**Background**

A rental firm hires out handling equipment to packing plants for weeks or months at a time. Its customers catch light loose goods under raised chutes and tip them into hoppers, work that is now done by hand from platforms. The firm needs a six-axis arm on a cabinet base that carries an open-fronted tray. Units are moved often, set up in a day and run by people who don't know them, so knocks and wrong moves must be expected.

**Goals**

- Carry 8 kg of goods, spread along the tray, and at least 50 litres.
- Fit the tray into hopper mouths 1,350 mm wide, and tip it at least 45° over its open edge.
- Hold the tray level with its floor 2.0 m above the ground and its middle 0.6 to 1.1 m from the arm's vertical axis.
- Serve stations anywhere within a 300° sweep.
- Swing a full tray half a turn in 3 s without spilling.

**Constraints**

- 150 units a year.
- Feet within 900 × 900 mm. They must fit the firm's M20 floor anchors, set on a 750 mm square.
- With the arm folded and the tray on, no higher than 2.0 m.
- At most 280 kg, moved by fork truck with forks up to 60 mm thick.
- One single-phase 230 V supply, 4 kW.
- Protection to IP54. Surfaces that touch goods are washed daily.
- Tool flange to ISO 9409-1-50-4-M6, so that the firm's other tools fit.
- Stop category 1 to EN 60204-1. The arm must hold its load when the mains fail.
- Running past the end of the sweep must not damage the arm's structure.

## Design

**What the tray asks of the arm**

I allow 12 kg for the tray, so with 8 kg of goods the flange carries 20 kg. The end walls enclose about 0.054 m², and over an inside length of 1.206 m that makes 65 litres. Over its hems the tray is 1,210 mm long, which leaves 70 mm at each side of a 1,350 mm hopper mouth.

**Holding the tray from below**

The first choice is where the wrist takes hold. Gripped by its back wall, the tray would put its load 135 mm plus half of 561 mm from the wrist axis: 20 × 9.81 × 0.415 = 81 N m, all the time. A small wrist drive gives 48 N m, and a larger one would hang at the end of the arm. A bail from above would stand under the chute.

So the flange looks up and the tray sits on it. Level, its middle is only about 50 mm off the flange axis. Stood on edge, it asks about 20 × 9.81 × 0.2 = 39 N m.

The price is paid at low stations. J5 turns the hand at most 95° from the forearm's line, so with a level tray the forearm can point no more than 5° downward. Reaching forward with the open edge outward, the lowest level tray floor at 1.1 m out is 960 + 700 sin 78° + 748 sin 8° + 145 = about 1,890 mm. The chutes at 2.0 m are in reach; a table is not.

**Link lengths for a station at 2.0 m**

The shoulder axis is 960 mm above the ground and 170 mm in front of J1. The lower arm is 700 mm. The wrist lies 730 mm along and 165 mm above the elbow, 748 mm in a straight line. With the tray floor at 2.0 m the wrist is 895 mm above the shoulder and reaches 170 + √(1,448² − 895²) = 1,308 mm from J1. The furthest station needs 1,050 to 1,150 mm, depending on which way the open edge looks.

**Torque, axis by axis**

| Axis | Load | Rated drive |
|---|---|---|
| J1 | 220 N m to swing | 615 N m |
| J2 | tray stretched out in front: 20 × 9.81 × 1.648 = 323 N m, about 700 with the links | 784 N m |
| J3 | likewise 20 × 9.81 × 0.948 = 186 N m, plus the forearm | 320 N m |
| J4 | about 40 N m with the tray on edge | 102 N m |
| J5 | 39 N m | 48 N m |
| J6 | about 20 × 9.81 × 0.05 = 10 N m when tipped | 28 N m |

The links' share at J2 is an estimate still to be tested, and at J3 they may add 134 N m at most; both shares must first be worked out from the drawn masses. The load at J2 rules out the elbow's cycloidal reducer, rated at 412 N m. J1 takes the same reducer as J2, so one adapter serves both.

For half a turn in 3 s, J1 speeds up for 1 s to 90°/s, holds that for 1 s and slows down for 1 s. With an estimated 140 kg m² at full reach, that takes 140 × 1.57 = 220 N m. At 1.1 m the goods feel 1.57² × 1.1 = 2.7 m/s² outward, so J6 first turns the tray's closed back outward.

J4 is a hollow bearing reducer. The load tilts it with up to 20 × 9.81 × 0.79 = 155 N m, less than 250 with the forearm's weight, and it bears 740.

Every motor has a spring-applied brake. At J2 it holds 12 × 129 = 1,548 N m.

**A lower arm on one side only**

One link beside the shoulder and elbow leaves both barrels free for coaxial motors and reducers. Its load is off-centre, so it must resist twist. It is a closed box, 133 × 71 mm at the waist with 8 mm walls. The same wall slit open would twist about 80 times as far. Windows in the back, near the hubs, let in screws and cables.

**Where the J1 motor goes**

Hung below the reducer, a 130 mm motor would reach down into the cabinet, just where the leads cross. It stands on the axis inside the turret instead, under a hood that comes off for service.

**Cables through turning joints**

The middle of J1 is taken, so the cables roll in a loop of 50 mm radius round it, between sheet walls that keep them off raw castings. They cross J2 on its axis with 580 mm lying loose. The 175° of travel, split each way, twists them by 87.5 / 0.58 = 150° a metre; they are rated for 180. Torsion cable goes on through a conduit at J3 and the hollow J4. A connector in the head of the lower arm parts the harness, so a worn length can be changed alone.

**An end stop that gives way**

A quenched and tempered pin in the turret meets a 30 mm bar of S355 in the base at ±171°. The bar gives way at about 4,500 mm³ × 345 MPa / 83 mm = 19 kN by its least yield strength, and a hard hit may drive it to an estimated 25 kN, for which the seats of pin and bar in the castings have still to be worked out. A full-speed hit is estimated at 530 J. Renewing the bar means taking arm and base off the cabinet and parting them.

**Making 150 a year**

- Arm links and large covers: A356, sand cast, the links round cores, with 1.1° draft and mostly 3 mm of stock on machined faces. This suits the number and allows closed boxes. The links are heat treated.
- Base: ductile iron, sand cast. Six M12 draw its central pedestal onto the cabinet's top plate, close to the reducer.
- Cabinet: 45 mm square tube, welded, with sheet panels. The 15 mm top plate is faced to 14 after welding, because welding distorts it.
- Tray: 304 stainless, cut, folded and TIG welded, for daily washing.
- Small covers: laser-cut or turned aluminium, nearly all on rubber gaskets.

Motors, reducers, belts, drives and switchgear are bought.

**Assembly and service**

The frame is welded and coated first. Base and turret are joined round the J1 reducer and bolted down, the M12 from below while the cabinet is empty. The J2 drive and lower arm follow, then the wired mounting plate through the door opening, the elbow, forearm, wrist, harness, covers and tray. Both belts are tensioned in slotted motor plates. A hand hole in the base leads to the cable loop. With the drives off, a selector and a sprung key lift one brake at a time.

**Check against the brief**

Every point left open below holds up release. Two trials come first: the tipping check with heaped goods, and the welding of the tray's hems. Both are described below.

- 8 kg: not shown until the links' shares at J2 and J3 are known; the other drives carry 20 kg at the flange, if the goods are spread evenly.
- 50 litres: met, with 65 litres, for goods that hold a slope of 23° toward the open edge.
- 1,350 mm hopper: met, 1,210 mm.
- Tip 45°: met; J6 turns the open edge forward, and from level J5 can tip it by 90°.
- Level at 2.0 m, 0.6 to 1.1 m out: met, up to 1.3 m at the wrist; at 0.6 m the forearm points at least 5° upward, which J5 allows.
- 300° sweep: met, ±165° by the controller.
- Half a turn in 3 s: met for torque and speed; spilling to be tested.
- Feet within 900 mm: met, 808 mm, with 22 mm holes on the 750 mm square.
- Folded height: met, about 1,725 mm.
- 280 kg: 247 kg estimated; to be weighed.
- Forks: met, 100 mm under the cabinet once the air line is unplugged from its floor.
- 230 V, 4 kW: to be tested. The motors add up to 5.3 kW but don't all work at full power together. The worst move's draw must be calculated first; if it passes 4 kW, the controller has to slow that move.
- IP54: to be tested.
- Daily washing: to be tested. The tray is 304. Open hems would hold dirt, and a gap of 2 mm is too wide to weld in 1 mm sheet, so the hems are pressed flat and then welded shut along their edge and at their ends, which may warp the thin walls. The four screw recesses in the floor, only 1 mm deep, are filled flush with food-grade silicone, which is cut out and renewed whenever the tray comes off.
- 150 a year: the processes above suit it; the suppliers' capacity has still to be asked.
- Tool flange: met, with four M6 and a 6 mm pin hole on a 50 mm circle round a 31.5 mm recess.
- Stop category 1: provided, with a controlled ramp and power removed after 0.8 s; to be tested.
- Load held without mains: met by the brakes' ratings, 403 N m at J3 against its drive's 320 and 64 N m at J5 against 39.
- Overrun: to be tested on the bar, once its seats are calculated.
- Set up in a day: to be tried.
- Knocks: open; a blow on the tray's end must be checked against J6's reducer.

**What I accept**

- Goods heaped against one end wall ask 8 × 9.81 × 0.6 = 47 N m. That is all J5 has, and more than J6's rating when the tray is tipped. So the controller reads the torque at J4 first, with the tray level and across the forearm, and refuses to tip a load past that rating; how clearly J4 shows a heap has to be tested.
- The long tray can hit the arm or cabinet in some poses. No fixed stops prevent this; the controller must check its outline in every move, jogs too, and this stays open until that is proven.
- The top plate is the softest part of the base. I estimate one arc minute of tilt for 650 N m.
- The M8 lifting eyes suit the bare cabinet. Two at 45° carry about 190 kg, so the finished machine travels on forks. The eyes come out during assembly, before the elbow goes on, and screw plugs close their holes, so that nobody can hoist 247 kg by them.
- The large sheets and castings need their edges broken by hand before coating.

design.py (build123d, millimetres) builds the pieces and their assembly, and ends with product, the parts list, where each made piece names the folder of its shop programs. Its other words: bodies: what moves as one, the first standing still; joins: how the copies of a body hold; joints: a tree, each at 0 in the pose drawn; stops: copies that meet at the end of a range; couples: gears, screws, belts and cables; cables: drawn only; order: each copy with the way it comes from, and how far; show: about six seconds of the product at work; stands: false if it is held, hung or bolted down; mounted: what a wall, door or bench holds; yearly: how many are made in a year; spec: the ratings, loads, sizes and flows of such a product; drives: what moves each axis; tools: tool points with their payload; tolerances: datums, sizes and fits that matter, by piece. Part 1 of 5:

FILE: design.py
"""Six-axis tray-handling arm on its controller pedestal."""

import math
from collections import namedtuple
from functools import cache

from build123d import *


# ---------------------------------------------------------------- sizes
# Pedestal
FRAME, TUBE, TUBE_WALL, TUBE_R = 600, 45, 3, 4.5
LEG, DECK, PLATE, DECK_T = 100, 530, 15, 14  # underside of the cabinet, mounting face, plate stock, top plate as faced
SPAN = FRAME - 2 * TUBE
POST_AT = (FRAME - TUBE) / 2
OPENING = DECK - DECK_T - LEG - 2 * TUBE
OPENING_Z = LEG + TUBE + OPENING / 2
PAD, PAD_R, PAD_AT, ANCHOR_AT, LEVELLER_AT = 160, 28, 324, 375, 327
GUSSET, GUSSET_T = 88, 8
EYE_AT = 274
SHEET, FOLD_R, FOLD = 1.5, 1.5, 22
DOOR_GAP, PIVOT_IN, PIVOT_DEEP, DOOR_SWING = 2, 20.5, 11, 132
LATCH_AT, LATCH_CUT = (198, 303), (23, 86)
ISOLATOR_AT, ISOLATOR_SCREWS = (-196, 430), [(-24, -24), (24, 24)]
BUTTONS_AT = [(-3, 430), (72, 430), (136, 436)]
VENTS_AT, VENT, VENT_CUT = [(-121, 300), (123, 300)], 176, 150
INLET_AT, PENDANT_AT, LANYARD = (160, 182), (198, 186), 62
CELL_X, CELL_SOCKETS = 236, {"Guard socket": 365, "Cell socket": 320, "Network socket": 275}  # in the side panel
RELEASE_AT = [(-50, -100), (-110, -100)]  # brake release in the service panel
REBATE, DOOR_FOAM, DOOR_SEATED, SILL_FROM = 8, 6, 4, 25  # the bars behind the door, their foam free and squeezed, and their start beyond the pivot
RACK, RACK_AT, RACK_T = (480, 306), (-10, 245, OPENING_Z), 4  # mounting plate
UPRIGHT, UPRIGHT_X = (25, 6), 228

# Axes: J1 to J2, lower arm, J3 to the forearm, forearm, wrist centre to the flange
SHOULDER_X, SHOULDER_Z, LOWER_ARM, ELBOW_RISE, FOREARM, FLANGE_Z = -170, 286, 700, 165, 730, 135
ARM_ANGLE, ROLL_ANGLE, HAND_LEAN = 24.2, 2, 3.3

# Castings
DRAFT, STOCK, WALL = math.tan(math.radians(1.1)), 3, 7
DRUM_R, DRUM_H, SEAM = 190, 142, 2
EAR_AT, EAR_R, EAR_H, EAR_ANGLES = 210, 17, 8, (15, 75, 135, 225, 285, 345)
PEDESTAL_TOP, PEDESTAL_DECK, PILOT = 57, 35, 3
HARNESS_AT, HARNESS_HOLE, DOWEL_AT, DOWEL_WAY = (-122, 0), 60, 135, 120
BOLT_CIRCLE, BOLT_BOSS = 164, (26, 38)  # six M12 draw the foot of the J1 pedestal onto the top plate
ZERO_AT, ZERO_D, ZERO_H = 222, 28, 166
HATCH_X, HATCH_Z, HATCH, HATCH_LID = -192, 74, (72, 96), (100, 124)  # hand hole in the drum
# Hard stop of J1: a pin in the turret strikes a mild steel bar in the base, which bends at 25 kN (4 kN m) and so takes 530 J, full speed at full reach, in 8 degrees
STOP_AT, STOP_BAR, STOP_FLATS, STOP_BOSS = 161, (30, 140), (24, 34), (62, 46)  # radius; the bar, its flats and its boss, each across and high
STOP_SHANK, STOP_HEAD, STOP_LOCK = (25, 38), (27, 26), (24, 1.5)  # the pin, each across and long; height and depth of the flat for the bar's set screw
J1_STOP = round(180 - math.degrees(math.asin((STOP_FLATS[0] + STOP_HEAD[0]) / 2 / STOP_AT)), 1)
V_RING, V_GROOVE = 358, (8, 6)  # seat of the J1 seal, and its groove's width and depth
BASE_FLOOR, TURRET_FLOOR, COLLAR_TOP = 12, 16, 30
GUIDE_R, GUIDE_OUT, GUIDE_FLOOR, GUIDE_T, GUIDE_ARC, GUIDE_TABS = 98, 142, 149, 2, (196, 412), (215, 315, 385)  # trough of the J1 cable loop
SHELF_Z, SHELF_ARC, BAND_Z = 112, (62, 190), 100  # beyond the trough a shelf carries the loop's upper run, and the outer wall goes on as a band
GREASE_WAY, GALLERY, GALLERY_Y, GALLERY_Z, DRAIN_HOLE = -60, 8, 105, 44, 16  # grease outlets: their way on the reducer, their thread, their level in the arm and in the base
BEAD_R, SKIRT_H = 197, 64
HUMP_NEAR, HUMP_FAR, HUMP_FRONT, HUMP_TOP, HUMP_R = -104, 86, -82, 358, 189
HOOD_GAP, HOOD_FOAM, CHEEK_T = 2, 4, 15
WEB_X, WEB_T, WEB_FOOT, WEB_ROOT, WEB_WINDOW, WEB_WINDOW_Z = -79, 8, 58, 16, (120, 70), 150  # the turret's cross wall: its front, thickness, lower edge, root radius and window
HOOD_FOOT, HOOD_FRONT, HOOD_SLOPE = 254, -58, 45  # the joint face meets the J1 axis HOOD_FOOT above the turret's underside
BARREL_R, BARREL_FACE, COVER_FACE, COVER_END = 110, 90, -112, -220
LOBE = (60, -117, 46)
DUCT_AT, DUCT_R, DUCT_FACE, DUCT_END = (52, -176), 42, 173, 309  # cable cover behind the lower arm
DUCT_PLATE_T, DUCT_WEB, DUCT_HOLE, GLAND_T, INSERT = 4, 76, 46, 8, (32, 12)  # the web holds a gland, and each harness clip and the conduit's flange an insert
ZERO_PAD = (-6, 62, 24, 118)  # on top of the shoulder barrel: its middle, its start, its width and its top
ARM_FACE, ARM_BACK, ARM_WALL, HUB_FLOOR, HUB_R, HEAD_R = 92, 165, 8, 113, 111, 92
LID_T = 3
GASKET_T, SEATED = 1, 0.8  # the covers' gaskets, free and squeezed
ELBOW_R, CAP_FACE, CAP_END = 88.5, -130, -151
BOX_FRONT, BOX_REAR, BOX_HALF, BOX_TOP, NECK_HALF, REAR_R = -140, 91, 66, 236, 46, 8
CONDUIT_RISE, CONDUIT_LEAN, CONDUIT_FACE, CONDUIT_BORE = 190, 8, 68, 32
COLLAR_R, RING_T, TUBE_OUT = 65, 30, 52
WRIST_R, WRIST_HALF, WRIST_REAR, FORK_HALF, BELT_5, POCKET_Y = 59, 84, 176, 42, 115, -57
HAND, HAND_WALL, HAND_REAR, HAND_TOP, HAND_PLATE, HAND_SCREW = 80, 6, -49, 88, 10, 33
BELT_4, BELT_4_TRAVEL, STANDOFF, PLATE_4_T, PLATE_5_T = 44, 3, 25, 6, 5
CROWN, BELT_PORT_AT, BELT_PORT, BELT_LID = 85, (-88, 146), 48, 70  # top of the J3 barrel under the J4 motor; a window to guide its belt on and to try the tension
BATTERY_BOARD, BATTERY_AT, BATTERY_HOLES = (64, 40), (131, -53), [(-24, -14), (24, -14)]
BATTERY_CELL, BATTERY_PLUG, BRAKE_SUPPLY, BRAKE_CONTROL, BRAKE_RELEASE, BRAKE_PLUGS = (-26, 8), (0, -14), (-28, 42), (12, 42), (6.5, -45), [(13 * k - 32.5, -28) for k in range(6)]
BRAKE_BOARD, BRAKE_AT, BRAKE_HOLES, BOARD_T = (100, 100), (112, -92), (45, 45), 1.6

# Tray
TRAY_L, TRAY_FRONT, TRAY_BACK, TRAY_KNEE, TRAY_H, TRAY_T, TRAY_Z = 1208, -328, 233, -20, 134, 1, 145
HEM, LIP = 10, 8
SLAT, SLAT_Y, INNER_SLAT_Y, CROSS_X = (40, 10, 1), (-236, 211), 75, 480
TRAY_PLATE, ADAPTER_H = (160, 2 * INNER_SLAT_Y - SLAT[0], 6), 4
RAIL_RIVETS, RIVET_D = [(240 * k, 0) for k in range(-2, 3)], 3.2

Servo = namedtuple("Servo", "frame spigot circle screw flange stator brake encoder shaft reach key")
SERVO_1500 = Servo(130, 110, 145, 8, 14, 102, 40, 28, 22, 55, 6)
SERVO_2000 = Servo(130, 110, 145, 8, 14, 117, 40, 28, 22, 55, 6)
SERVO_1000 = Servo(80, 70, 90, 5, 9, 96, 32, 22, 19, 35, 6)
SERVO_400 = Servo(60, 50, 70, 4, 7, 72, 28, 20, 14, 25, 5)
SERVO_200 = Servo(60, 50, 70, 4, 7, 52, 28, 20, 14, 25, 5)
Cycloid = namedtuple("Cycloid", "flange thick body rear front out face circle screw out_circle out_screw adapter boss boss_d seal")
RV80 = Cycloid(189, 20, 160, 18, 56, 132, 62, 175, 8, 100, 10, 28, 24, 160, (40, 55, 8))
RV42 = Cycloid(159, 16, 130, 14, 45, 108, 51, 145, 6, 82, 8, 22, 16, 112, (32, 45, 7))
Reducer = namedtuple("Reducer", "body rear flange thick circle screw out face out_circle")
ROLL = Reducer(90, 34, 110, 14, 100, 5, 85, 22, 69)  # J4: a cycloidal bearing reducer of size 110, which bears 740 N m of tilt
WAVE_5 = Reducer(72, 7, 90, 7, 82, 3, 60, 17, 30)
WAVE_6 = Reducer(72, 2, 72, 23, 64, 3, 54, 26, 42)
BELT_PITCH, SMALL_TEETH, HOLLOW_TEETH, HOLLOW_SHAFT, HOLLOW_BORE, HOLLOW_KEY = 5, 20, 32, 32, 24, 6
WASHER_T, LUG_T, STUD_FOOT = 0.6, 1, 0.8
DECK_EDGE, ARM_EDGE = 0.5, 1  # chamfers round the milled faces of the top plate and of the lower arm's back
PLAY, EASY = 0.04, 0.1  # a pilot's clearance, taken off the spigot: at a drive, and in a casting

PITCH = {3: 0.5, 4: 0.7, 5: 0.8, 6: 1, 8: 1.25, 10: 1.5, 12: 1.75, 16: 2}
TAP_DRILL = {3: 2.5, 4: 3.3, 5: 4.2, 6: 5, 8: 6.8, 10: 8.5, 12: 10.2, 16: 14}
CLEAR = {3: 3.4, 4: 4.5, 5: 5.5, 6: 6.6, 8: 9, 10: 11, 12: 13.5}
FINE, GALLERY_THREAD = 1, 11  # pitch and depth of the thread for a grease fitting
CAP_HEAD = {3: (5.5, 2.5), 4: (7, 3), 5: (8.5, 4), 6: (10, 5), 8: (13, 6), 10: (16, 8), 12: (18, 10)}  # head and key
SUNK_HEAD = 2.24  # ISO 10642, in diameters
PLAIN_WASHER = {8: (8.4, 16, 1.6), 10: (10.5, 20, 2)}  # ISO 7089: bore, outside, thickness
UP = (Align.CENTER, Align.CENTER, Align.MIN)


# ---------------------------------------------------------------- drawing aids
def polar(r, angle, centre=(0, 0)):
    return (centre[0] + r * math.cos(math.radians(angle)), centre[1] + r * math.sin(math.radians(angle)))


def circle_of(d, count, first=0):
    return [polar(d / 2, first + 360 * k / count) for k in range(count)]


def four(u, v, centre=(0, 0)):
    return [(centre[0] + a * u, centre[1] + b * v) for a, b in ((1, 1), (-1, 1), (-1, -1), (1, -1))]


def near(y, x=0, z=0):
    """A face at y that looks toward -y; its axes are x and z."""
    return Plane((x, y, z), x_dir=(1, 0, 0), z_dir=(0, -1, 0))


def far(y, x=0, z=0):
    """A face at y that looks toward +y; its axes are x and -z."""
    return Plane((x, y, z), x_dir=(1, 0, 0), z_dir=(0, 1, 0))


def rear(x, y=0, z=0):
    """A face at x that looks toward +x; its axes are y and z."""
    return Plane((x, y, z), x_dir=(0, 1, 0), z_dir=(1, 0, 0))


def front(x, y=0, z=0):
    """A face at x that looks toward -x; its axes are y and -z."""
    return Plane((x, y, z), x_dir=(0, 1, 0), z_dir=(-1, 0, 0))


def top(z, x=0, y=0):
    return Plane((x, y, z), x_dir=(1, 0, 0), z_dir=(0, 0, 1))


def under(z, x=0, y=0):
    """A face at z that looks down; its axes are x and -y."""
    return Plane((x, y, z), x_dir=(1, 0, 0), z_dir=(0, 0, -1))


def flipped(points):
    return [(u, -v) for u, v in points]


def wrap(circles, inset=0):
    """The outline of tangents and arcs that runs anticlockwise round circles (u, v, r); a negative r is a hollow curve."""
    rounds = [(Vector(u, v), r - inset) for u, v, r in circles]
    normals = []
    for (a, ra), (b, rb) in zip(rounds, rounds[1:] + rounds[:1]):
        normals.append(math.atan2((b - a).Y, (b - a).X) - math.acos((ra - rb) / (b - a).length))
    edges = []
    for k, (centre, r) in enumerate(rounds):
        start, end = normals[k - 1], normals[k]
        sweep = (end - start) % math.tau if r > 0 else -((start - end) % math.tau)
        arc = [centre + Vector(math.cos(t), math.sin(t)) * r for t in (start, start + sweep / 2, end)]
        after, r_after = rounds[(k + 1) % len(rounds)]
        edges += [Edge.make_three_point_arc(*arc), Edge.make_line(arc[2], after + Vector(math.cos(end), math.sin(end)) * r_after)]
    return Wire(edges)


def corners(u0, v0, u1, v1, r):
    return [(u1 - r, v1 - r, r), (u0 + r, v1 - r, r), (u0 + r, v0 + r, r), (u1 - r, v0 + r, r)]


def sculpt(circles, stations):
    """A body through one side outline, drawn in by an inset at each (y, inset)."""
    return Solid.make_loft([near(y) * wrap(circles, inset) for y, inset in stations], ruled=True)


def parted(y0, y1, inset=0):
    """Stations with draft both ways from the parting at y = 0."""
    return [(y0, inset - y0 * DRAFT), (0, inset), (y1, inset + y1 * DRAFT)]


def prism(plane, outline, z0, z1):
    wire = outline if isinstance(outline, Wire) else Wire.make_polygon([(u, v, 0) for u, v in outline])
    return Solid.extrude(plane.offset(z0) * Face(wire), plane.z_dir * (z1 - z0))


def slab(plane, u0, v0, u1, v1, z0, z1):
    return prism(plane, [(u0, v0), (u1, v0), (u1, v1), (u0, v1)], z0, z1)


def rod(plane, d, z0, z1, at=(0, 0)):
    return plane * Solid.make_cylinder(d / 2, abs(z1 - z0), top(min(z0, z1), *at))


def spun(profile, plane=Plane.XY, at=(0, 0)):
    """A profile of (radius, height) revolved about the plane's normal."""
    solid = Solid.revolve(Face(Wire.make_polygon([(r, 0, z) for r, z in profile])), 360, Axis.Z)
    return plane * solid.moved(Location((*at, 0)))


def stub(plane, d, z0, z1, at=(0, 0), taper=2 * DRAFT):
    """A cast boss, d across at its end z1."""
    return spun([(0, z0), (d / 2 + abs(z1 - z0) * taper, z0), (d / 2, z1), (0, z1)], plane, at)


def cove(r, z, size):
    """The blend in which a face at z runs into a drum of radius r."""
    arc = [(r + size * (1 - math.cos(t)), 0, z + size * (1 - math.sin(t))) for t in (0, math.pi / 4, math.pi / 2)]
    back = [arc[2], (r + size, 0, z - 2), (r - 3, 0, z - 2), (r - 3, 0, z + size), arc[0]]
    return Solid.revolve(Face(Wire([Edge.make_three_point_arc(*arc), *(Edge.make_line(a, b) for a, b in zip(back, back[1:]))])), 360, Axis.Z)


def edges_at(shape, axis, *values):
    return [e for v in values for e in shape.edges().filter_by_position(axis, v - 0.01, v + 0.01) if getattr(e.bounding_box().size, "XYZ"[[Axis.X, Axis.Y, Axis.Z].index(axis)]) < 0.02]


# Machined features. Each lies on a face and runs from high down to low along that face's normal.
Cut = namedtuple("Cut", "kind name size high low at cored lead", defaults=([(0, 0)], 0, 0))


def facing(name, d, cored=0, at=((0, 0),), low=0, stock=STOCK):
    """A round seat, cleaned up from its stock; cored is what the casting leaves open."""
    return Cut("face", name, d, low + stock + 1, low, list(at), cored)


def flat(name, u0, v0, u1, v1, stock=STOCK):
    return Cut("flat", name, (u0, v0, u1, v1), stock + 1, 0)


def bore(name, d, high, low, cored=0, at=((0, 0),), lead=0.5):
    """A fitting bore or recess, with its lead-in chamfer."""
    return Cut("bore", name, d, high, low, list(at), cored, lead)


def drilled(name, d, high, low, at):
    return Cut("drill", name, d, high, low, list(at))


def reamed(name, d, high, low, at):
    return Cut("ream", name, d, high, low, list(at))


def tapped(name, d, high, low, at, through=False):
    return Cut("tap through" if through else "tap", name, d, high, low, list(at))


def gallery(name, low):
    """A grease way, with the fine thread of a plug or pipe at its mouth."""
    return Cut("gallery", name, GALLERY, 0, low)


def sunk(name, d, high, low, at):
    return Cut("sink", name, d, high, low, list(at))


def slot(name, d, high, low, ends):
    return Cut("slot", name, d, high, low, list(ends))


def groove(name, inside, wide, high, low):
    return Cut("groove", name, inside + 2 * wide, high, low, cored=inside)


def countersunk(name, d, high, low, at):
    """A clearance hole for a screw d, with the seat of its head."""
    return Cut("countersink", name, CLEAR[d], high, low, list(at), lead=(SUNK_HEAD * d - CLEAR[d]) / 2)


def machine(sides):
    """Takes the features of each side (face, features) off the part in hand."""
    for plane, cuts in sides.values():
        for cut in cuts:
            if cut.kind == "flat":
                waste = [slab(plane, *cut.size, cut.low, cut.high)]
            elif cut.kind == "slot":
                waste = [prism(plane, wrap([(*a, cut.size / 2), (*b, cut.size / 2)]), cut.low, cut.high) for a, b in cut.at]
            else:
                r, high, low = cut.size / 2, cut.high, cut.low
                profile = [(0, low), (r, low), (r, high), (0, high)]
                if cut.kind in ("back face", "groove"):
                    profile = [(cut.cored / 2, low), (r, low), (r, high), (cut.cored / 2, high)]
                if cut.lead:
                    profile[2:3] = [(r, high - cut.lead), (r + cut.lead, high)]
                if cut.kind == "tap":
                    core, deep = TAP_DRILL[cut.size] / 2, low - 3 * PITCH[cut.size]
                    profile[:1] = [(0, deep), (core, deep), (core, low)]
                if cut.kind == "gallery":
                    profile[:2] = [(0, low - 0.6 * (r - FINE / 2)), (r - FINE / 2, low), (r - FINE / 2, high - GALLERY_THREAD), (r, high - GALLERY_THREAD)]
                waste = [spun(profile, plane, at) for at in cut.at]
            add(waste, mode=Mode.SUBTRACT)


def out_holes(rv):
    """A cycloidal reducer's output screws stand in three groups of three; its dowel stands between two groups."""
    return [polar(rv.out_circle / 2, group + a) for group in (0, 120, 240) for a in (-24, 0, 24)]


def out_dowel(rv):
    return [polar(rv.out_circle / 2, 180)]


def output_ring_d(rv):
    return rv.out_circle - 36


def outlet_r(rv):
    return output_ring_d(rv) / 2 - 7


def grease_outlet(rv):
    """Inside the O-ring of the output's face; from it a gallery leads out between two groups of screws."""
    return [polar(outlet_r(rv), GREASE_WAY)]


def grease_recess(rv, low, at=(0, 0)):
    return facing("grease recess", output_ring_d(rv) - 6, at=[at], low=low - 2, stock=1)


def case_holes(rv):
    return circle_of(rv.circle, 12, 15)


def motor_holes(servo):
    return circle_of(servo.circle, 4, 45)


# ---------------------------------------------------------------- base
EARS = [polar(EAR_AT, a) for a in EAR_ANGLES]
BASE_BOLTS, BASE_DOWELS = circle_of(BOLT_CIRCLE, 6, 30), circle_of(2 * DOWEL_AT, 2, DOWEL_WAY)
OUTPUT_1, PEDESTAL_R = PEDESTAL_TOP - PILOT, 79
DRAIN = Plane((0, 0, GALLERY_Z), x_dir=(0, 0, 1), z_dir=(*polar(1, -GREASE_WAY), 0))  # looks out along the J1 grease outlet
DRAIN_SEAT, DRAIN_PIPE = PEDESTAL_R - 1, 120
EARTH_AT, EARTH_SEAT = [(-112, 72)], 15
GUIDE_SCREWS = [polar(GUIDE_FLOOR + 11, a) for a in GUIDE_TABS]
ON_HATCH = Plane((HATCH_X, 0, HATCH_Z), x_dir=(0, 0, 1), z_dir=(-1, 0, 0))
HATCH_SCREWS = [(a * (HATCH_LID[1] / 2 - 8), b * (HATCH_LID[0] / 2 - 7)) for a in (-1, 0, 1) for b in (-1, 1)]
BASE_SIDES = {
    "underside": (under(0), [
        facing("mounting face", 2 * (EAR_AT + EAR_R + 6), cored=120),
        facing("seat of the output screws", 124, low=-PEDESTAL_DECK),
        bore("harness hole", HARNESS_HOLE, 0, -14, at=[HARNESS_AT], lead=1),
        drilled("ear holes", CLEAR[8], 0, -EAR_H - 4, EARS),
        tapped("pedestal bolts", 12, 0, -24, BASE_BOLTS),
        reamed("dowel holes", 8, 0, -14, flipped(BASE_DOWELS)),
        bore("socket of the stop bar", STOP_BAR[0], 0, -STOP_BOSS[1] - 1, at=[(0, -STOP_AT)]),
        tapped("earth screw", 5, 0, -EARTH_SEAT - 2, flipped(EARTH_AT), through=True),
        tapped("cable guide's screws", 5, 0, -BASE_FLOOR - 1, flipped(GUIDE_SCREWS), through=True)]),
    "top": (top(DRUM_H), [
        facing("rim", 2 * DRUM_R + 36, cored=2 * DRUM_R - 30),
        facing("pedestal", 164, low=PEDESTAL_TOP - DRUM_H),
        bore("pilot of the J1 output", RV80.out, PEDESTAL_TOP - DRUM_H, OUTPUT_1 - DRUM_H),
        grease_recess(RV80, OUTPUT_1 - DRUM_H),
        drilled("output screws", CLEAR[10], OUTPUT_1 - DRUM_H, PEDESTAL_DECK - DRUM_H, out_holes(RV80)),
        reamed("output dowel", 8, OUTPUT_1 - DRUM_H, PEDESTAL_DECK - DRUM_H, out_dowel(RV80)),
        sunk("ear seats", 18, EAR_H + 4 - DRUM_H, EAR_H - DRUM_H, EARS),
        sunk("earth lug's seat", 18, EARTH_SEAT + 4 - DRUM_H, EARTH_SEAT - DRUM_H, EARTH_AT)]),
    "drain": (DRAIN.offset(DRUM_R + 1), [
        drilled("hole for the drain pipe", DRAIN_HOLE, 0, -15, [(0, 0)]),
        sunk("drain pipe's seat", 14, PEDESTAL_R - DRUM_R + 2, DRAIN_SEAT - DRUM_R - 1, [(0, 0)])]),
    "gallery jig": (DRAIN.offset(DRAIN_SEAT), [
        gallery("grease gallery", outlet_r(RV80) - 3 - DRAIN_SEAT)]),
    "outlet jig": (top(OUTPUT_1 - 2), [
        drilled("grease outlet", 6, 0, GALLERY_Z + 3 - OUTPUT_1, flipped(grease_outlet(RV80)))]),
    "stop jig": (far(DRUM_R + 1, 0, STOP_LOCK[0]), [
        tapped("stop bar's set screw", 8, 0, STOP_AT + STOP_BAR[0] / 2 - DRUM_R - 2, [(0, 0)], through=True)]),
    "hand hole": (ON_HATCH, [
        flat("lid's face", 8 - HATCH_Z, -HATCH_LID[0] / 2 - 6, DRUM_H - HATCH_Z + 4, HATCH_LID[0] / 2 + 6, stock=2 * STOCK),
        slot("hand hole", HATCH[0], 0, -21, [(((HATCH[0] - HATCH[1]) / 2, 0), ((HATCH[1] - HATCH[0]) / 2, 0))]),
        tapped("lid's screws", 5, 0, -9.5, HATCH_SCREWS)]),
}


@cache
def base_skin():
    high, ped = DRUM_H + STOCK, PEDESTAL_TOP + STOCK
    with BuildPart() as skin:
        add(spun([(0, -STOCK), (DRUM_R + 1.5, -STOCK), (DRUM_R - 1.5, high), (DRUM_R - 9, high), (DRUM_R - 12, BASE_FLOOR + 5), (DRUM_R - 17, BASE_FLOOR), (PEDESTAL_R + 2, BASE_FLOOR), (PEDESTAL_R, ped), (0, ped)]))
        fillet([e for e in edges_at(skin.part, Axis.Z, BASE_FLOOR) if e.radius < GUIDE_R], 10)
        add([stub(Plane.XY, BOLT_BOSS[0], BASE_FLOOR - 2, BOLT_BOSS[1], at) for at in BASE_BOLTS])
        add(stub(Plane.XY, STOP_BOSS[0], BASE_FLOOR - 2, STOP_BOSS[1], (0, STOP_AT)).intersect(rod(Plane.XY, 2 * DRUM_R - 10, 0, DRUM_H)))
        blend = cove(DRUM_R + 1, EAR_H + 1.4, 6)
        for angle in EAR_ANGLES:
            ear = [(*polar(EAR_AT, angle), EAR_R), (*polar(DRUM_R - 6, angle), EAR_R + 1)]
            add(Solid.make_loft([top(-STOCK) * wrap(ear, -0.5), top(EAR_H + 1.5) * wrap(ear, 0.5)], ruled=True))
            add(blend.intersect(Solid.make_loft([top(EAR_H - 2) * wrap(ear, 0.6), top(EAR_H + 9) * wrap(ear, 1.2)], ruled=True)))
        add(stub(Plane.XY, 14, 10, EARTH_SEAT + 2, EARTH_AT[0]))
        rib = corners(DRUM_R - 8, -17, DRUM_R + 17, 17, 6)  # behind the zero post
        add(Solid.make_loft([top(-STOCK) * wrap(rib), top(high) * wrap(rib, 3)], ruled=True))
        pad = corners(HATCH_X - STOCK + 1, -HATCH_LID[0] / 2 - 1, -160, HATCH_LID[0] / 2 + 1, 3)
        hollow = spun([(0, -10), (DRUM_R - 8, -10), (DRUM_R - 5, high + 5), (0, high + 5)])
        add(Solid.make_loft([top(-STOCK) * wrap(pad, -3), top(high) * wrap(pad)], ruled=True).cut(hollow))
    return skin.part


@cache
def base_room():
    return spun([(0, -30), (70, -30), (70, -STOCK), (68.5, PEDESTAL_DECK - STOCK - 4), (64.5, PEDESTAL_DECK - STOCK), (0, PEDESTAL_DECK - STOCK)])


def make_base():
    with BuildPart() as base:
        add(base_skin())
        add(base_room(), mode=Mode.SUBTRACT)
        machine(BASE_SIDES)
    return base.part


GUIDE_Z = BASE_FLOOR + GUIDE_T  # the walls stand on the guide's floor
GUIDE_H, GUIDE_SEAM = DRUM_H - GUIDE_Z - 2, 0.4


def ring_piece(inside, outside, z0, z1, first, last):
    section = Plane.XZ.rotated((0, 0, first)) * Face(Wire.make_polygon([(inside, z0), (outside, z0), (outside, z1), (inside, z1)]))
    return Solid.revolve(section, last - first, Axis.Z)


def make_guide_floor():
    """The rolling loop's smooth floor, with three tabs"""
    first, last = GUIDE_ARC
    with BuildPart() as floor:
        add(ring_piece(GUIDE_R - 1, GUIDE_FLOOR, 0, GUIDE_T, first - 1, last + 1))
        for angle, at in zip(GUIDE_TABS, GUIDE_SCREWS):
            add(prism(Plane.XY, wrap([(*at, 8), (*polar(GUIDE_FLOOR - 6, angle), 12)]), 0, GUIDE_T))
        with Locations(*GUIDE_SCREWS):
            Cylinder(CLEAR[5] / 2, GUIDE_T, align=UP, mode=Mode.SUBTRACT)
    return floor.part


def make_guide_wall():
    """Keeps the rolling loop off the J1 reducer all round. Its seam is welded shut and ground, and is drawn open"""
    with BuildPart() as wall:
        add(ring_piece(GUIDE_R, GUIDE_R + GUIDE_T, 0, GUIDE_H, GUIDE_ARC[0], GUIDE_ARC[0] + 360 - GUIDE_SEAM))
        add(rod(DRAIN, DRAIN_HOLE, 0, GUIDE_OUT, (-GUIDE_Z, 0)), mode=Mode.SUBTRACT)
    return wall.part


def make_outer_guide_wall():
    """Keeps the rolling loop off the casting and the stop; it leaves the hand hole open. Its seam is welded shut and ground, and is drawn open"""
    first, last = GUIDE_ARC
    with BuildPart() as wall:
        add(ring_piece(GUIDE_OUT, GUIDE_OUT + GUIDE_T, 0, GUIDE_H, first, last))
        add(ring_piece(GUIDE_OUT, GUIDE_OUT + GUIDE_T, BAND_Z - GUIDE_Z, GUIDE_H, last, first + 360 - GUIDE_SEAM))
    return wall.part


def make_guide_shelf():
    with BuildPart() as shelf:
        add(ring_piece(GUIDE_R + GUIDE_T, GUIDE_OUT, 0, GUIDE_T, *SHELF_ARC))
    return shelf.part


# ---------------------------------------------------------------- turret, hood and covers
SEAT_2 = ARM_FACE + PILOT - RV80.face - RV80.adapter  # y of the shoulder that carries the J2 adapter
SHOULDER_T = 22
HOOD_PLANE = Plane((0, 0, HOOD_FOOT), x_dir=Vector(1, 0, 0).rotate(Axis.Y, HOOD_SLOPE), z_dir=Vector(0, 0, 1).rotate(Axis.Y, HOOD_SLOPE))
HOOD_START = HOOD_FRONT / math.cos(math.radians(HOOD_SLOPE))
HOOD_SCREWS = [(s, y) for s in (-24, 170) for y in (HUMP_NEAR + 6, HUMP_FAR - 6)]
HOOD_SEAT = 6
COVER_SCREWS = [polar(101, a) for a in (0, 73, 170, 240)]
DUCT_WAY = math.degrees(math.atan2(DUCT_AT[1], DUCT_AT[0]))
DUCT_SCREWS = [polar(DUCT_R - 9, DUCT_WAY + a, DUCT_AT) for a in (-105, 0, 105)]
PAD_FACE, PAD_CENTRE, PAD_HOLES = HUMP_NEAR - 12, (8, 130), four(17, 17)
BATTERY_PILLARS = [(BATTERY_AT[0] + u, BATTERY_AT[1] + v) for u, v in BATTERY_HOLES]
AT_SHOULDER = Location((SHOULDER_X, 0, SHOULDER_Z))
TURRET_SIDES = {
    "underside": (under(0), [
        facing("underside", 2 * BEAD_R + 8, cored=RV80.boss_d - 6),
        bore("pilot of the J1 adapter", RV80.boss_d, 0, -SHOULDER_T - 1, cored=RV80.boss_d - 6),
        bore("harness hole", HARNESS_HOLE, 0, -COLLAR_TOP - 1, cored=HARNESS_HOLE - 2 * STOCK, at=[HARNESS_AT], lead=1),
        groove("groove of the J1 seal", V_RING, V_GROOVE[0], 0, -V_GROOVE[1]),
        bore("seat of the stop pin", STOP_SHANK[0], 0, -STOP_SHANK[1] - 2, cored=STOP_SHANK[0] - 2 * STOCK, at=[(0, STOP_AT)]),
        tapped("battery board's pillars", 4, 0, -TURRET_FLOOR - 1, flipped(BATTERY_PILLARS), through=True),
        tapped("J1 reducer screws", RV80.screw, 0, -SHOULDER_T - 1, case_holes(RV80), through=True)]),
    "far side": (far(BARREL_FACE, SHOULDER_X, SHOULDER_Z), [
        facing("cable cover's face", 2 * DUCT_R + 8, at=flipped([DUCT_AT]), low=DUCT_FACE - BARREL_FACE),
        tapped("cable cover's screws", 5, DUCT_FACE - BARREL_FACE, DUCT_FACE - BARREL_FACE - 14.5, flipped(DUCT_SCREWS)),
        sunk("hole for the duct's gland", DUCT_HOLE, DUCT_WEB + 1 - BARREL_FACE, DUCT_WEB - 2 * WALL - BARREL_FACE, flipped([DUCT_AT])),
        facing("barrel end", 2 * BARREL_R + 6, cored=2 * BARREL_R - 20),
        facing("shoulder", RV80.flange + 3, cored=RV80.boss_d - 6, low=SEAT_2 - BARREL_FACE),
        bore("pilot of the J2 adapter", RV80.boss_d, SEAT_2 - BARREL_FACE, SEAT_2 - SHOULDER_T - 1 - BARREL_FACE, cored=RV80.boss_d - 6)]),
    "shoulder jig": (far(SEAT_2, SHOULDER_X, SHOULDER_Z), [
        tapped("J2 reducer screws", RV80.screw, 0, -SHOULDER_T - 1, case_holes(RV80), through=True)]),
    "near side": (near(COVER_FACE, SHOULDER_X, SHOULDER_Z), [
        facing("cover's face", 2 * BARREL_R + 4, cored=160),
        slot("cover's face at the lobe", 2 * LOBE[2] + 2, STOCK + 1, 0, [((LOBE[0] + 1.5, -20), LOBE[:2]), ((-22, -62), LOBE[:2])]),
        tapped("cover's screws", 6, 0, -14, COVER_SCREWS)]),
    "pad jig": (near(PAD_FACE, *PAD_CENTRE), [
        tapped("pad holes", 6, 0, -10, PAD_HOLES)]),
    "hood face": (HOOD_PLANE, [
        flat("hood's face", HOOD_START - 4, HUMP_NEAR - 6, 268, HUMP_FAR + 6),
        tapped("hood's screws", 6, 0, -14, HOOD_SCREWS)]),
}


def lobed(r):
    """The outline of the shoulder cover: a round for the motor and a lobe for its plugs."""
    return [(0, 0, r), (-70, -207, -110), LOBE]


@cache
def hump(inset=0):
    """The turret's back, which houses the J1 motor."""
    side = [(HUMP_FRONT + 24, HUMP_TOP - 24, 24), (HUMP_FRONT + 24, -20, 24), (220, -20, 24), (220, 156, 24), (-48, HUMP_TOP - 210, 210)]
    crown = [(-130, 14), (-65, 4), (0, 0), (65, 4), (130, 14)]
    ridge = [(u, v, r) for u, v, r in side]
    ridge[0], ridge[1] = (HUMP_FRONT - 200, HUMP_TOP - 24, 24), (HUMP_FRONT - 200, -20, 24)
    with BuildPart() as body:
        with BuildSketch(top(20 + inset)) as plan:
            Circle(HUMP_R - inset)
            Polygon((HUMP_FRONT + 2.4 + inset, HUMP_NEAR + inset), (300, HUMP_NEAR + inset), (300, HUMP_FAR - inset), (HUMP_FRONT + 2 + inset, HUMP_FAR - inset), (HUMP_FRONT + inset, 0), align=None, mode=Mode.INTERSECT)
            fillet(plan.vertices().filter_by_position(Axis.X, 100, 300), 30 - inset)
        extrude(amount=HUMP_TOP)
        add(Solid.make_loft([near(y) * wrap(ridge, drop + inset) for y, drop in crown]), mode=Mode.INTERSECT)
        crest = [e for f in body.faces() if f.geom_type == GeomType.BSPLINE for e in f.edges()]
        fillet([e for e in crest if sum(e.is_same(o) for o in crest) == 1 and e.center().X > HUMP_FRONT + 12 + inset], 20 - inset)
    return body.part


def hood_columns(d, z0, z1):
    return [rod(HOOD_PLANE, d, z0, z1, at) for at in HOOD_SCREWS]


def foot_blend(wall):
    """The cove in which a side of the turret's back runs into the skirt."""
    out, sections = math.copysign(1, wall), []
    for x, r in ((HUMP_FRONT + 16, 13), (0, 13), (70, 13), (132, 4)):
        y, z = wall - 0.8 * out, SKIRT_H + 3.2 - 9 * math.hypot(x, abs(wall) + r) / DRUM_R
        arc = [(x, y + out * r * (1 - math.cos(t)), z + r * (1 - math.sin(t))) for t in (0.1, math.pi / 4, math.pi / 2 - 0.1)]
        root = (x, wall - 3 * out, z - 3)
        sections.append(Wire([Edge.make_three_point_arc(*arc), Edge.make_line(arc[2], root), Edge.make_line(root, arc[0])]))
    return Solid.make_loft(sections, ruled=True)


NECK = [(-188, 215, 14), (-149, 52, 14), (-60, 52, 14), (-60, 215, 14)]


@cache
def turret_skin():
    with BuildPart() as skin:
        with BuildSketch(Plane.XZ) as skirt:
            Polygon((0, -STOCK), (BEAD_R - 3, -STOCK), (BEAD_R - 3, 1), (BEAD_R, 4), (BEAD_R, 13), (DRUM_R, 22), (DRUM_R, SKIRT_H - 5), (0, SKIRT_H + 4), align=None)
            fillet(skirt.vertices().filter_by_position(Axis.Y, SKIRT_H - 6, SKIRT_H - 4), 13)
            fillet(skirt.vertices().filter_by_position(Axis.Y, 12, 23), 6)
        revolve(axis=Axis.Z)
        add(hump())
        add([foot_blend(HUMP_NEAR), foot_blend(HUMP_FAR)])
        neck = sculpt(NECK, parted(-76, 76))
        add(neck.fillet(11, edges_at(neck, Axis.Y, -76, 76)))
        add(AT_SHOULDER * spun([(0, COVER_FACE - STOCK), (BARREL_R - 2.2, COVER_FACE - STOCK), (BARREL_R, 0), (BARREL_R - 1.8, BARREL_FACE + STOCK), (0, BARREL_FACE + STOCK)], far(0)))
        add(AT_SHOULDER * sculpt(lobed(BARREL_R - 5), parted(COVER_FACE - STOCK, 70, -2)))
        add(AT_SHOULDER * stub(far(0), 2 * DUCT_R, 60, DUCT_FACE + STOCK, flipped([DUCT_AT])[0], DRAFT))
        add(sculpt(corners(SHOULDER_X + DUCT_AT[0] - 22, SKIRT_H - 12, SHOULDER_X + DUCT_AT[0] + 22, SKIRT_H + 20, 6), [(60, 0), (120, 1.5)]))
        # four-hole pad, with a rib on one side and a post on the other
        x, z = PAD_CENTRE
        pad = sculpt(corners(x - 42, z - 43, x + 42, z + 43, 5), [(HUMP_NEAR + 2, -1), (PAD_FACE, 0)])
        add(pad.fillet(2, edges_at(pad, Axis.Y, PAD_FACE)))
        rib = sculpt(corners(x + 36, SKIRT_H - 12, x + 46, z + 44, 4), [(HUMP_NEAR + 2, -1), (PAD_FACE - 1, 0)])
        add(rib.fillet(2.5, edges_at(rib, Axis.Y, PAD_FACE - 1)))
        post = sculpt(corners(x - 68, SKIRT_H - 22, x - 37, z + 36, 12), [(HUMP_NEAR + 4, -1.2), (HUMP_NEAR - 40, 0)])
        add(post.fillet(10, edges_at(post, Axis.Y, HUMP_NEAR - 40)))
        # zero lug, and the pad on top of the barrel
        lug = sculpt(corners(DRUM_R - 6, 24, ZERO_AT + 10, 44, 5), parted(-17, 17))
        add(lug.fillet(3, edges_at(lug, Axis.Y, -17, 17)))
        x, start, wide, high = ZERO_PAD
        pad = prism(far(0), wrap(corners(x - wide / 2, -high, x + wide / 2, 7 - BARREL_R, 4)), start, BARREL_FACE - 2)
        add(AT_SHOULDER * pad.fillet(2, edges_at(pad, Axis.Y, start, BARREL_FACE - 2)))
    return skin.part


def cross_wall():
    """Closes neck and barrel into a box that carries the J1 torque. The J1 motor's plugs and cables pass its window"""
    wide, from_front = HUMP_FAR - HUMP_NEAR, (Align.MIN, Align.CENTER)
    with BuildPart() as web:
        with BuildSketch(top(WEB_FOOT, WEB_X, (HUMP_NEAR + HUMP_FAR) / 2)):
            Rectangle(WEB_T + WEB_ROOT, wide, align=from_front)
            with Locations((WEB_T, 0)):
                RectangleRounded(3 * WEB_ROOT, wide - 2 * WALL + 1, WEB_ROOT, align=from_front, mode=Mode.SUBTRACT)
        extrude(amount=HUMP_TOP - WEB_FOOT)
        with BuildSketch(rear(WEB_X, 0, WEB_WINDOW_Z)):
            SlotOverall(*WEB_WINDOW, rotation=90)
        extrude(amount=WEB_T, mode=Mode.SUBTRACT)
    return web.part


@cache
def turret_room():
    shoulder = far(0, SHOULDER_X, SHOULDER_Z)
    with BuildPart() as room:
        add(spun([(0, SHOULDER_T), (94, SHOULDER_T), (103, TURRET_FLOOR), (DRUM_R - 14, TURRET_FLOOR), (DRUM_R - WALL, TURRET_FLOOR + 7), (DRUM_R - WALL, SKIRT_H - 19), (DRUM_R - 14, SKIRT_H - 12), (0, SKIRT_H - 3)]))
        add(hump(WALL))
        add(sculpt([(u, v - 4 * (v < 100), r) for u, v, r in NECK], parted(-76 + WALL, 76 - WALL, WALL)))
        add(AT_SHOULDER * sculpt(lobed(BARREL_R - 2), [(COVER_FACE - 40, WALL), (70 - WALL, WALL)]))
        add(cross_wall(), mode=Mode.SUBTRACT)
        add([rod(shoulder, d, y, DUCT_FACE + 30, flipped([DUCT_AT])[0]) for d, y in ((2 * DUCT_R - 2 * WALL + 2, DUCT_WEB), (DUCT_HOLE - 2 * STOCK, 60))])
        add(rod(Plane.XY, STOP_SHANK[0] + 22, 0, SKIRT_H, (0, -STOP_AT)), mode=Mode.SUBTRACT)  # joins floor, roof and wall round the stop pin
        add(rod(Plane.XY, STOP_SHANK[0] - 2 * STOCK, -10, STOP_SHANK[1], (0, -STOP_AT)))
        add(stub(Plane.XY, HARNESS_HOLE + 18, TURRET_FLOOR - 2, COLLAR_TOP, HARNESS_AT, 0.35), mode=Mode.SUBTRACT)
        add(rod(Plane.XY, HARNESS_HOLE - 2 * STOCK, -10, COLLAR_TOP + 2, HARNESS_AT))
        add(rod(shoulder, 2 * BARREL_R - 1, SEAT_2 - SHOULDER_T, BARREL_FACE), mode=Mode.SUBTRACT)
        # the bosses of the cover's screws run on as ribs to the J2 shoulder, which feeds them; the first stops short of the J1 motor
        add([rod(near(COVER_FACE, SHOULDER_X, SHOULDER_Z), 18, COVER_FACE - SEAT_2 if k else -22, 50, at) for k, at in enumerate(COVER_SCREWS)], mode=Mode.SUBTRACT)
        add([rod(shoulder, 15, DUCT_FACE - 20, DUCT_FACE + 40, at) for at in flipped(DUCT_SCREWS)], mode=Mode.SUBTRACT)
        add(hood_columns(20, -22, 10), mode=Mode.SUBTRACT)
        # the walls thicken round the corners of the opening
        cheek = [(HUMP_FRONT + 18, HUMP_TOP, 14), (HUMP_FRONT + 18, 236, 14), (-4, 236, 14)]
        add([sculpt(cheek, [(wall + inward * 2, 0), (wall + inward * WALL, 0.5), (wall + inward * CHEEK_T, 9)]) for wall, inward in ((HUMP_NEAR, 1), (HUMP_FAR, -1))], mode=Mode.SUBTRACT)
        add(spun([(0, SEAT_2 - SHOULDER_T - 2), (RV80.boss_d / 2 - 3, SEAT_2 - SHOULDER_T - 2), (RV80.boss_d / 2 - 3, SEAT_2 + STOCK), (BARREL_R - 10, SEAT_2 + STOCK), (BARREL_R - 8, SEAT_2 + STOCK + 2), (BARREL_R - 8, BARREL_FACE + 35), (0, BARREL_FACE + 35)], shoulder))
        add(rod(Plane.XY, RV80.boss_d - 6, -10, SHOULDER_T + 2))
        # the opening under the hood
        foot, x = HOOD_FOOT + STOCK / math.cos(math.radians(HOOD_SLOPE)), HOOD_FRONT - HOOD_GAP
        add(prism(near(0), [(x, foot - x), (DRUM_R, foot - DRUM_R), (DRUM_R + 40, foot - DRUM_R + 40), (DRUM_R + 40, HUMP_TOP + 25), (x, HUMP_TOP + 25)], -HUMP_FAR - 25, 25 - HUMP_NEAR))
    return room.part


def make_turret():
    with BuildPart() as turret:
        add(turret_skin())
        add(turret_room(), mode=Mode.SUBTRACT)
        machine(TURRET_SIDES)
    return turret.part


HOOD_UNDER = Plane(HOOD_PLANE.origin, x_dir=HOOD_PLANE.x_dir, z_dir=-HOOD_PLANE.z_dir)
HOOD_SIDES = {
    "joint face": (HOOD_UNDER, [
        flat("joint face", HOOD_START - 6, -HUMP_FAR - 6, 275, 6 - HUMP_NEAR),
        drilled("screw holes", CLEAR[6], 0, -HOOD_SEAT - 1, flipped(HOOD_SCREWS))]),
    "outside": (HOOD_PLANE, [
        sunk("screw recesses", 16, 110, HOOD_SEAT, HOOD_SCREWS)]),
}


@cache
def hood_room():
    foot = HOOD_FOOT - STOCK / math.cos(math.radians(HOOD_SLOPE))
    with BuildPart() as room:
        add(hump(WALL - 1))
        add(hood_columns(26, -10, 130), mode=Mode.SUBTRACT)
        outline = [(HOOD_FRONT, HUMP_TOP + 20), (HUMP_FRONT - 15, HUMP_TOP + 20), (HUMP_FRONT - 15, 10), (foot - 10, 10), (HOOD_FRONT, foot - HOOD_FRONT)]
        add(prism(near(0), outline, -HUMP_FAR - 20, 20 - HUMP_NEAR))
    return room.part


@cache
def make_hood():
    with BuildPart() as hood:
        add(hump())
        add(hood_room(), mode=Mode.SUBTRACT)
        machine(HOOD_SIDES)
    return hood.part


COVER_SEAT, COVER_BEVEL = 15, (34, 29)
COVER_SIDES = {
    "joint face": (far(COVER_FACE), [
        flat("joint face", -112, -112, 112, 170),
        drilled("screw holes", CLEAR[6], 0, -COVER_SEAT - 1, flipped(COVER_SCREWS))]),
    "outside": (near(COVER_FACE), [
        sunk("screw recesses", 17, 100, COVER_SEAT, COVER_SCREWS)]),
}


@cache
def shoulder_cover_skin():
    knee = COVER_END + COVER_BEVEL[0]
    with BuildPart() as skin:
        bevel = COVER_BEVEL[1]
        add(sculpt(lobed(BARREL_R - 2), [(COVER_FACE + STOCK, 0), (knee + 5, 1.4), (knee, 2.2), (knee - 4, 4.6), (COVER_END + 3, bevel - 2.5), (COVER_END + 0.8, bevel + 0.5), (COVER_END, bevel + 4)]))
    return skin.part


@cache
def shoulder_cover_room():
    with BuildPart() as room:
        add(sculpt(lobed(BARREL_R - 2), [(COVER_FACE + 30, 5), (COVER_END + COVER_BEVEL[0] + 2, 7), (COVER_END + 5.5, COVER_BEVEL[1] + 3)]))
        add([rod(near(COVER_FACE), 27, -40, 110, at) for at in COVER_SCREWS], mode=Mode.SUBTRACT)
    return room.part


def make_shoulder_cover():
    with BuildPart() as cover:
        add(shoulder_cover_skin())
        add(shoulder_cover_room(), mode=Mode.SUBTRACT)
        machine(COVER_SIDES)
    return cover.part


DUCT, DUCT_BODY, DUCT_SEAT = [(0, 0, 57), (*DUCT_AT, DUCT_R)], [(0, 0, 40), (*DUCT_AT, 24.5)], 7.5  # its flange, and the ridge in which the harness twists
DUCT_RIM_SCREWS = [*(polar(49, DUCT_WAY + a) for a in (-70, 180, 70)), *(polar(42, DUCT_WAY + a, (DUCT_AT[0] / 2, DUCT_AT[1] / 2)) for a in (-90, 90))]  # into the closing plate
DUCT_SIDES = {
    "joint face": (near(DUCT_FACE), [
        flat("joint face", -63, DUCT_AT[1] - 48, DUCT_AT[0] + 48, 63),
        drilled("screw holes", CLEAR[5], 0, -DUCT_SEAT - 3, DUCT_SCREWS + DUCT_RIM_SCREWS)]),
    "outside": (far(DUCT_FACE), [
        sunk("screw seats", 11, DUCT_SEAT + 4, DUCT_SEAT, flipped(DUCT_SCREWS + DUCT_RIM_SCREWS))]),
}


@cache
def cable_cover_skin():
    with BuildPart() as skin:
        add(sculpt(DUCT_BODY, [(DUCT_FACE, 0), (DUCT_END, 2.7)]))
        fillet(edges_at(skin.part, Axis.Y, DUCT_END), 20)
        add(sculpt(DUCT, [(DUCT_FACE - STOCK, 0), (DUCT_FACE + DUCT_SEAT + 1.5, 0.4)]))
        fillet(skin.faces().filter_by_position(Axis.Y, DUCT_FACE + DUCT_SEAT + 1.4, DUCT_FACE + DUCT_SEAT + 1.6)[0].inner_wires()[0].edges(), 3)
    return skin.part

@cache
def cable_cover_room():
    with BuildPart() as room:
        add(sculpt(DUCT_BODY, [(DUCT_FACE - 45, 4.1), (DUCT_END - 5, 7.7)]))
        fillet(edges_at(room.part, Axis.Y, DUCT_END - 5), 15)
    return room.part


def make_cable_cover():
    with BuildPart() as cover:
        add(cable_cover_skin())
        add(cable_cover_room(), mode=Mode.SUBTRACT)
        machine(DUCT_SIDES)
    return cover.part


# ---------------------------------------------------------------- lower arm: a closed box, straight on its back and waisted on its front
ARM = [(0, 0, HUB_R - 3), (330, -2097, -2000), (LOWER_ARM, 0, HEAD_R - 2.5), (502, 340, -300), (400, 1040, -1000)]
# A window in the far wall of each hub leads to the output screws, the harness clips and the connector
ARM_WINDOW, ARM_LID, GROMMET_HOLE = [(0, 0, 70), (110, 0, 36)], [(0, 0, 86), (110, 0, 50)], 74
LID_SCREWS = [polar(78, 165), polar(78, 100), (72, 57.5), polar(43, 38, (110, 0))]  # of one half
CLIP_X, CLIP_REACH, CLIP_SEAT = (116, LOWER_ARM - 74), 25, 124
COUPLER, COUPLER_X, COUPLER_REACH = (44, 32, 32), LOWER_ARM - 112, 22


def at_hubs(points):
    """Places that are given from one hub toward the other, at both."""
    return [*points, *((LOWER_ARM - u, -v, *more) for u, v, *more in points)]


ARM_SCREWS = at_hubs(LID_SCREWS + flipped(LID_SCREWS))
CLIP_SCREWS, COUPLER_SCREWS = [(CLIP_X[0], CLIP_REACH), (CLIP_X[1], -CLIP_REACH)], [(COUPLER_X, a * COUPLER_REACH) for a in (-1, 1)]
ARM_EARTH = polar(RV80.out_circle / 2, -120)  # between two groups of output screws
HUBS = ((0, HUB_R, RV80, -1), (LOWER_ARM, HEAD_R, RV42, 1))  # each reducer's dowel looks along the arm, so that the harness passes between its screws


def shifted(points, u):
    return [(a + u, b) for a, b in points]


def on_hub(points, x, turn):
    """Places on a reducer's output, as seen from the reducer."""
    return [(x + turn * u, -turn * v) for u, v in points]


def hub_outlet(x, r, turn):
    """The hub's rim where the grease gallery comes out"""
    (u, v), = on_hub([polar(1, GREASE_WAY)], 0, turn)
    return Plane((x, GALLERY_Y, 0), x_dir=(0, 1, 0), z_dir=(u, 0, v)).offset(r - 1)


ARM_SIDES = {
    "cover side": (far(ARM_BACK), [
        flat("cover's face", -HUB_R - 4, -HUB_R - 4, LOWER_ARM + HEAD_R + 4, HUB_R + 4),
        *(facing("seat of the output screws", rv.out_circle + 24, at=[(x, 0)], low=HUB_FLOOR - ARM_BACK, stock=2) for x, r, rv, turn in HUBS),
        facing("seats of clips and connectors", 19, at=CLIP_SCREWS + COUPLER_SCREWS, low=CLIP_SEAT - ARM_BACK, stock=2),
        tapped("covers' screws", 5, 0, -10.5, ARM_SCREWS)]),
    "window jig": (far(CLIP_SEAT), [
        tapped("screws of clips and connectors", 5, 0, -11.5, CLIP_SCREWS + COUPLER_SCREWS),
        tapped("earth screw", 5, HUB_FLOOR - CLIP_SEAT, HUB_FLOOR - CLIP_SEAT - 10, [ARM_EARTH])]),
    "reducer side": (near(ARM_FACE), [cut for x, r, rv, turn in HUBS for cut in (
        facing("hub face", 2 * r + 2, at=[(x, 0)]),
        bore("pilot of the output", rv.out, 0, -PILOT, at=[(x, 0)]),
        grease_recess(rv, -PILOT, (x, 0)),
        drilled("grease outlet", 6, -PILOT - 2, ARM_FACE + 1 - GALLERY_Y, on_hub(grease_outlet(rv), x, turn)),
        drilled("output screws", CLEAR[rv.out_screw], -PILOT, ARM_FACE - HUB_FLOOR - 1, on_hub(out_holes(rv), x, turn)),
        reamed("output dowel", 8, -PILOT, ARM_FACE - HUB_FLOOR - 1, on_hub(out_dowel(rv), x, turn)))]),
    **{f"J{k} gallery jig": (hub_outlet(x, r, turn), [gallery("grease gallery", outlet_r(rv) - 2 - r)]) for k, (x, r, rv, turn) in enumerate(HUBS, 2)},
}


@cache
def lower_arm_skin():
    face, back = ARM_FACE + 2, ARM_BACK + STOCK
    with BuildPart() as skin:
        add(sculpt(ARM, [(face, 12), (face + 11, 1.2), (back, 0)]))
        fillet(edges_at(skin.part, Axis.Y, face, face + 11), 7)
        add([stub(near(0, x), 2 * r - 3, -back, STOCK - ARM_FACE, taper=DRAFT) for x, r, rv, turn in HUBS])
    return skin.part


@cache
def lower_arm_room():
    floor, roof = ARM_FACE + 2 + ARM_WALL, ARM_BACK - ARM_WALL
    with BuildPart() as room:
        add(sculpt(ARM, [(floor, ARM_WALL + 8), (floor + 7, ARM_WALL + 1), (roof - 4, ARM_WALL), (roof, ARM_WALL + 4)]))
        for x, r, rv, turn in HUBS:
            add(stub(far(0, x), rv.out_circle + 30, floor - 2, HUB_FLOOR + 2, taper=0.8), mode=Mode.SUBTRACT)
            add(rod(hub_outlet(x, r, turn), GALLERY + 10, rv.out_circle / 2 - r, 0), mode=Mode.SUBTRACT)
        add([stub(far(0), 15, roof + 2, ARM_BACK - 17, at, 0.15) for at in ARM_SCREWS], mode=Mode.SUBTRACT)
        # in the head those bosses meet the wall, and run on as ribs to the hub's floor, which feeds them
        add([rod(far(0), 15, floor - 2, roof, at) for at in ARM_SCREWS if at[0] > LOWER_ARM], mode=Mode.SUBTRACT)
        add([stub(far(0), 13, floor - 2, CLIP_SEAT + 2, at) for at in CLIP_SCREWS + COUPLER_SCREWS], mode=Mode.SUBTRACT)
        windows = at_hubs(ARM_WINDOW)
        add([prism(far(0), wrap(window), ARM_BACK - 18, ARM_BACK + 40) for window in (windows[:2], windows[2:])])
    return room.part


def make_lower_arm():
    with BuildPart() as arm:
        add(lower_arm_skin())
        add(lower_arm_room(), mode=Mode.SUBTRACT)
        machine(ARM_SIDES)
        chamfer(arm.faces().sort_by(Axis.Y)[-1].outer_wire().edges(), ARM_EDGE)
    return arm.part


# ---------------------------------------------------------------- elbow
SEAT_3 = ARM_FACE + PILOT - RV42.face - RV42.adapter
ELBOW_SHOULDER_T, NOSE_T = 16, 18
CAP_SCREWS = circle_of(2 * ELBOW_R - 16, 4)
CONDUIT_AT = polar(CONDUIT_RISE, 90 - CONDUIT_LEAN)
CONDUIT_LUGS = (25, 155, 205, 335)
CONDUIT_SCREWS = [polar(32, a - CONDUIT_LEAN, CONDUIT_AT) for a in CONDUIT_LUGS]
REAR_SCREWS = [(a * y, z) for y, z in ((55, 224), (55, 106), (35, 20)) for a in (-1, 1)]
TOP_PADS, PAD_TOP = (-59, 49), 248
CASE_4_SCREWS, OUTPUT_4_SCREWS = circle_of(ROLL.circle, 12, 15), circle_of(ROLL.out_circle, 12)
PLUG_AT = [(70, -4)]
BELT_LID_SCREWS = circle_of(BELT_LID - 12, 4, 45)
REAR_WINDOWS = [corners(-51, 112, 51, 219, 9), corners(-37, 80, 37, 130, 6)]
ELBOW_SIDES = {
    "far side": (far(BARREL_FACE), [
        facing("barrel end", 2 * ELBOW_R + 4, cored=2 * ELBOW_R - 22),
        facing("shoulder", RV42.flange + 1, cored=RV42.boss_d - 6, low=SEAT_3 - BARREL_FACE),
        bore("pilot of the J3 adapter", RV42.boss_d, SEAT_3 - BARREL_FACE, SEAT_3 - ELBOW_SHOULDER_T - 1 - BARREL_FACE, cored=RV42.boss_d - 6),
        facing("conduit's seat", 80, at=flipped([CONDUIT_AT]), low=CONDUIT_FACE - BARREL_FACE),
        bore("conduit's hole", CONDUIT_BORE + 4, CONDUIT_FACE - BARREL_FACE, -BARREL_FACE + BOX_HALF - 9, at=flipped([CONDUIT_AT])),
        tapped("conduit's screws", 4, CONDUIT_FACE - BARREL_FACE, -BARREL_FACE + BOX_HALF - 9, flipped(CONDUIT_SCREWS), through=True),
        facing("belt lid's seat", BELT_LID + 10, at=flipped([BELT_PORT_AT]), low=CONDUIT_FACE - BARREL_FACE),
        bore("hole to the belt", BELT_PORT, CONDUIT_FACE - BARREL_FACE, -BARREL_FACE + BOX_HALF - 9, at=flipped([BELT_PORT_AT])),
        tapped("belt lid's screws", 4, CONDUIT_FACE - BARREL_FACE, -BARREL_FACE + BOX_HALF - 9, flipped([(BELT_PORT_AT[0] + u, BELT_PORT_AT[1] + v) for u, v in BELT_LID_SCREWS]), through=True)]),
    "shoulder jig": (far(SEAT_3), [
        tapped("J3 reducer screws", RV42.screw, 0, -ELBOW_SHOULDER_T - 1, case_holes(RV42), through=True)]),
    "cap side": (near(CAP_FACE), [
        facing("cap's face", 2 * ELBOW_R + 4, cored=130),
        tapped("cap's screws", 5, 0, -12, CAP_SCREWS)]),
    "nose": (front(BOX_FRONT, 0, ELBOW_RISE), [
        facing("nose", 2 * BOX_HALF + 8, cored=ROLL.body - 6),
        bore("pilot of the J4 reducer", ROLL.body, 0, -NOSE_T - 1, cored=ROLL.body - 6),
        tapped("J4 reducer screws", ROLL.screw, 0, -NOSE_T - 1, CASE_4_SCREWS, through=True)]),
    "rear": (rear(BOX_REAR), [
        flat("rear plate's face", -BOX_HALF - 4, -2, BOX_HALF + 4, BOX_TOP + 6),
        tapped("rear plate's screws", 4, 0, -9.5, REAR_SCREWS[:-1]),
        tapped("rear plate's blind screw in the barrel's wall", 4, 0, -8, REAR_SCREWS[-1:]),
        sunk("plug's seat", 15, 0, -5, PLUG_AT),
        tapped("plug", 8, -5, -12, PLUG_AT, through=True)]),
    "pad jig": (top(PAD_TOP), [
        tapped("pad holes", 6, 0, -9, [(x, y) for x in TOP_PADS for y in (-10, 10)])]),
}
BOX = [(BOX_HALF - 13, BOX_TOP - 14, 13), (0, BOX_TOP - 40, 40.5), (13 - BOX_HALF, BOX_TOP - 14, 13), (9 - BOX_HALF, 108, 9), (-36, 92, 9), (0, 110, 28), (36, 92, 9), (BOX_HALF - 9, 108, 9)]
ELBOW_NECK = [(BOX_REAR + 10, 110, 9), (-118, 110, 9), (-88, 45, 9), (-50, 9, 9), (BOX_REAR + 10, 13, 9)]


def nose(inset):
    """The box runs out in a cone to the round of the forearm's collar."""
    x = BOX_FRONT + 1.4 * inset
    return spun([(0, x - STOCK), (BOX_HALF - 1, x - STOCK), (BOX_HALF + 1, x + 2), (BOX_HALF + 40, x + 38), (BOX_HALF + 40, BOX_REAR + 40), (0, BOX_REAR + 40)], rear(0, 0, ELBOW_RISE))
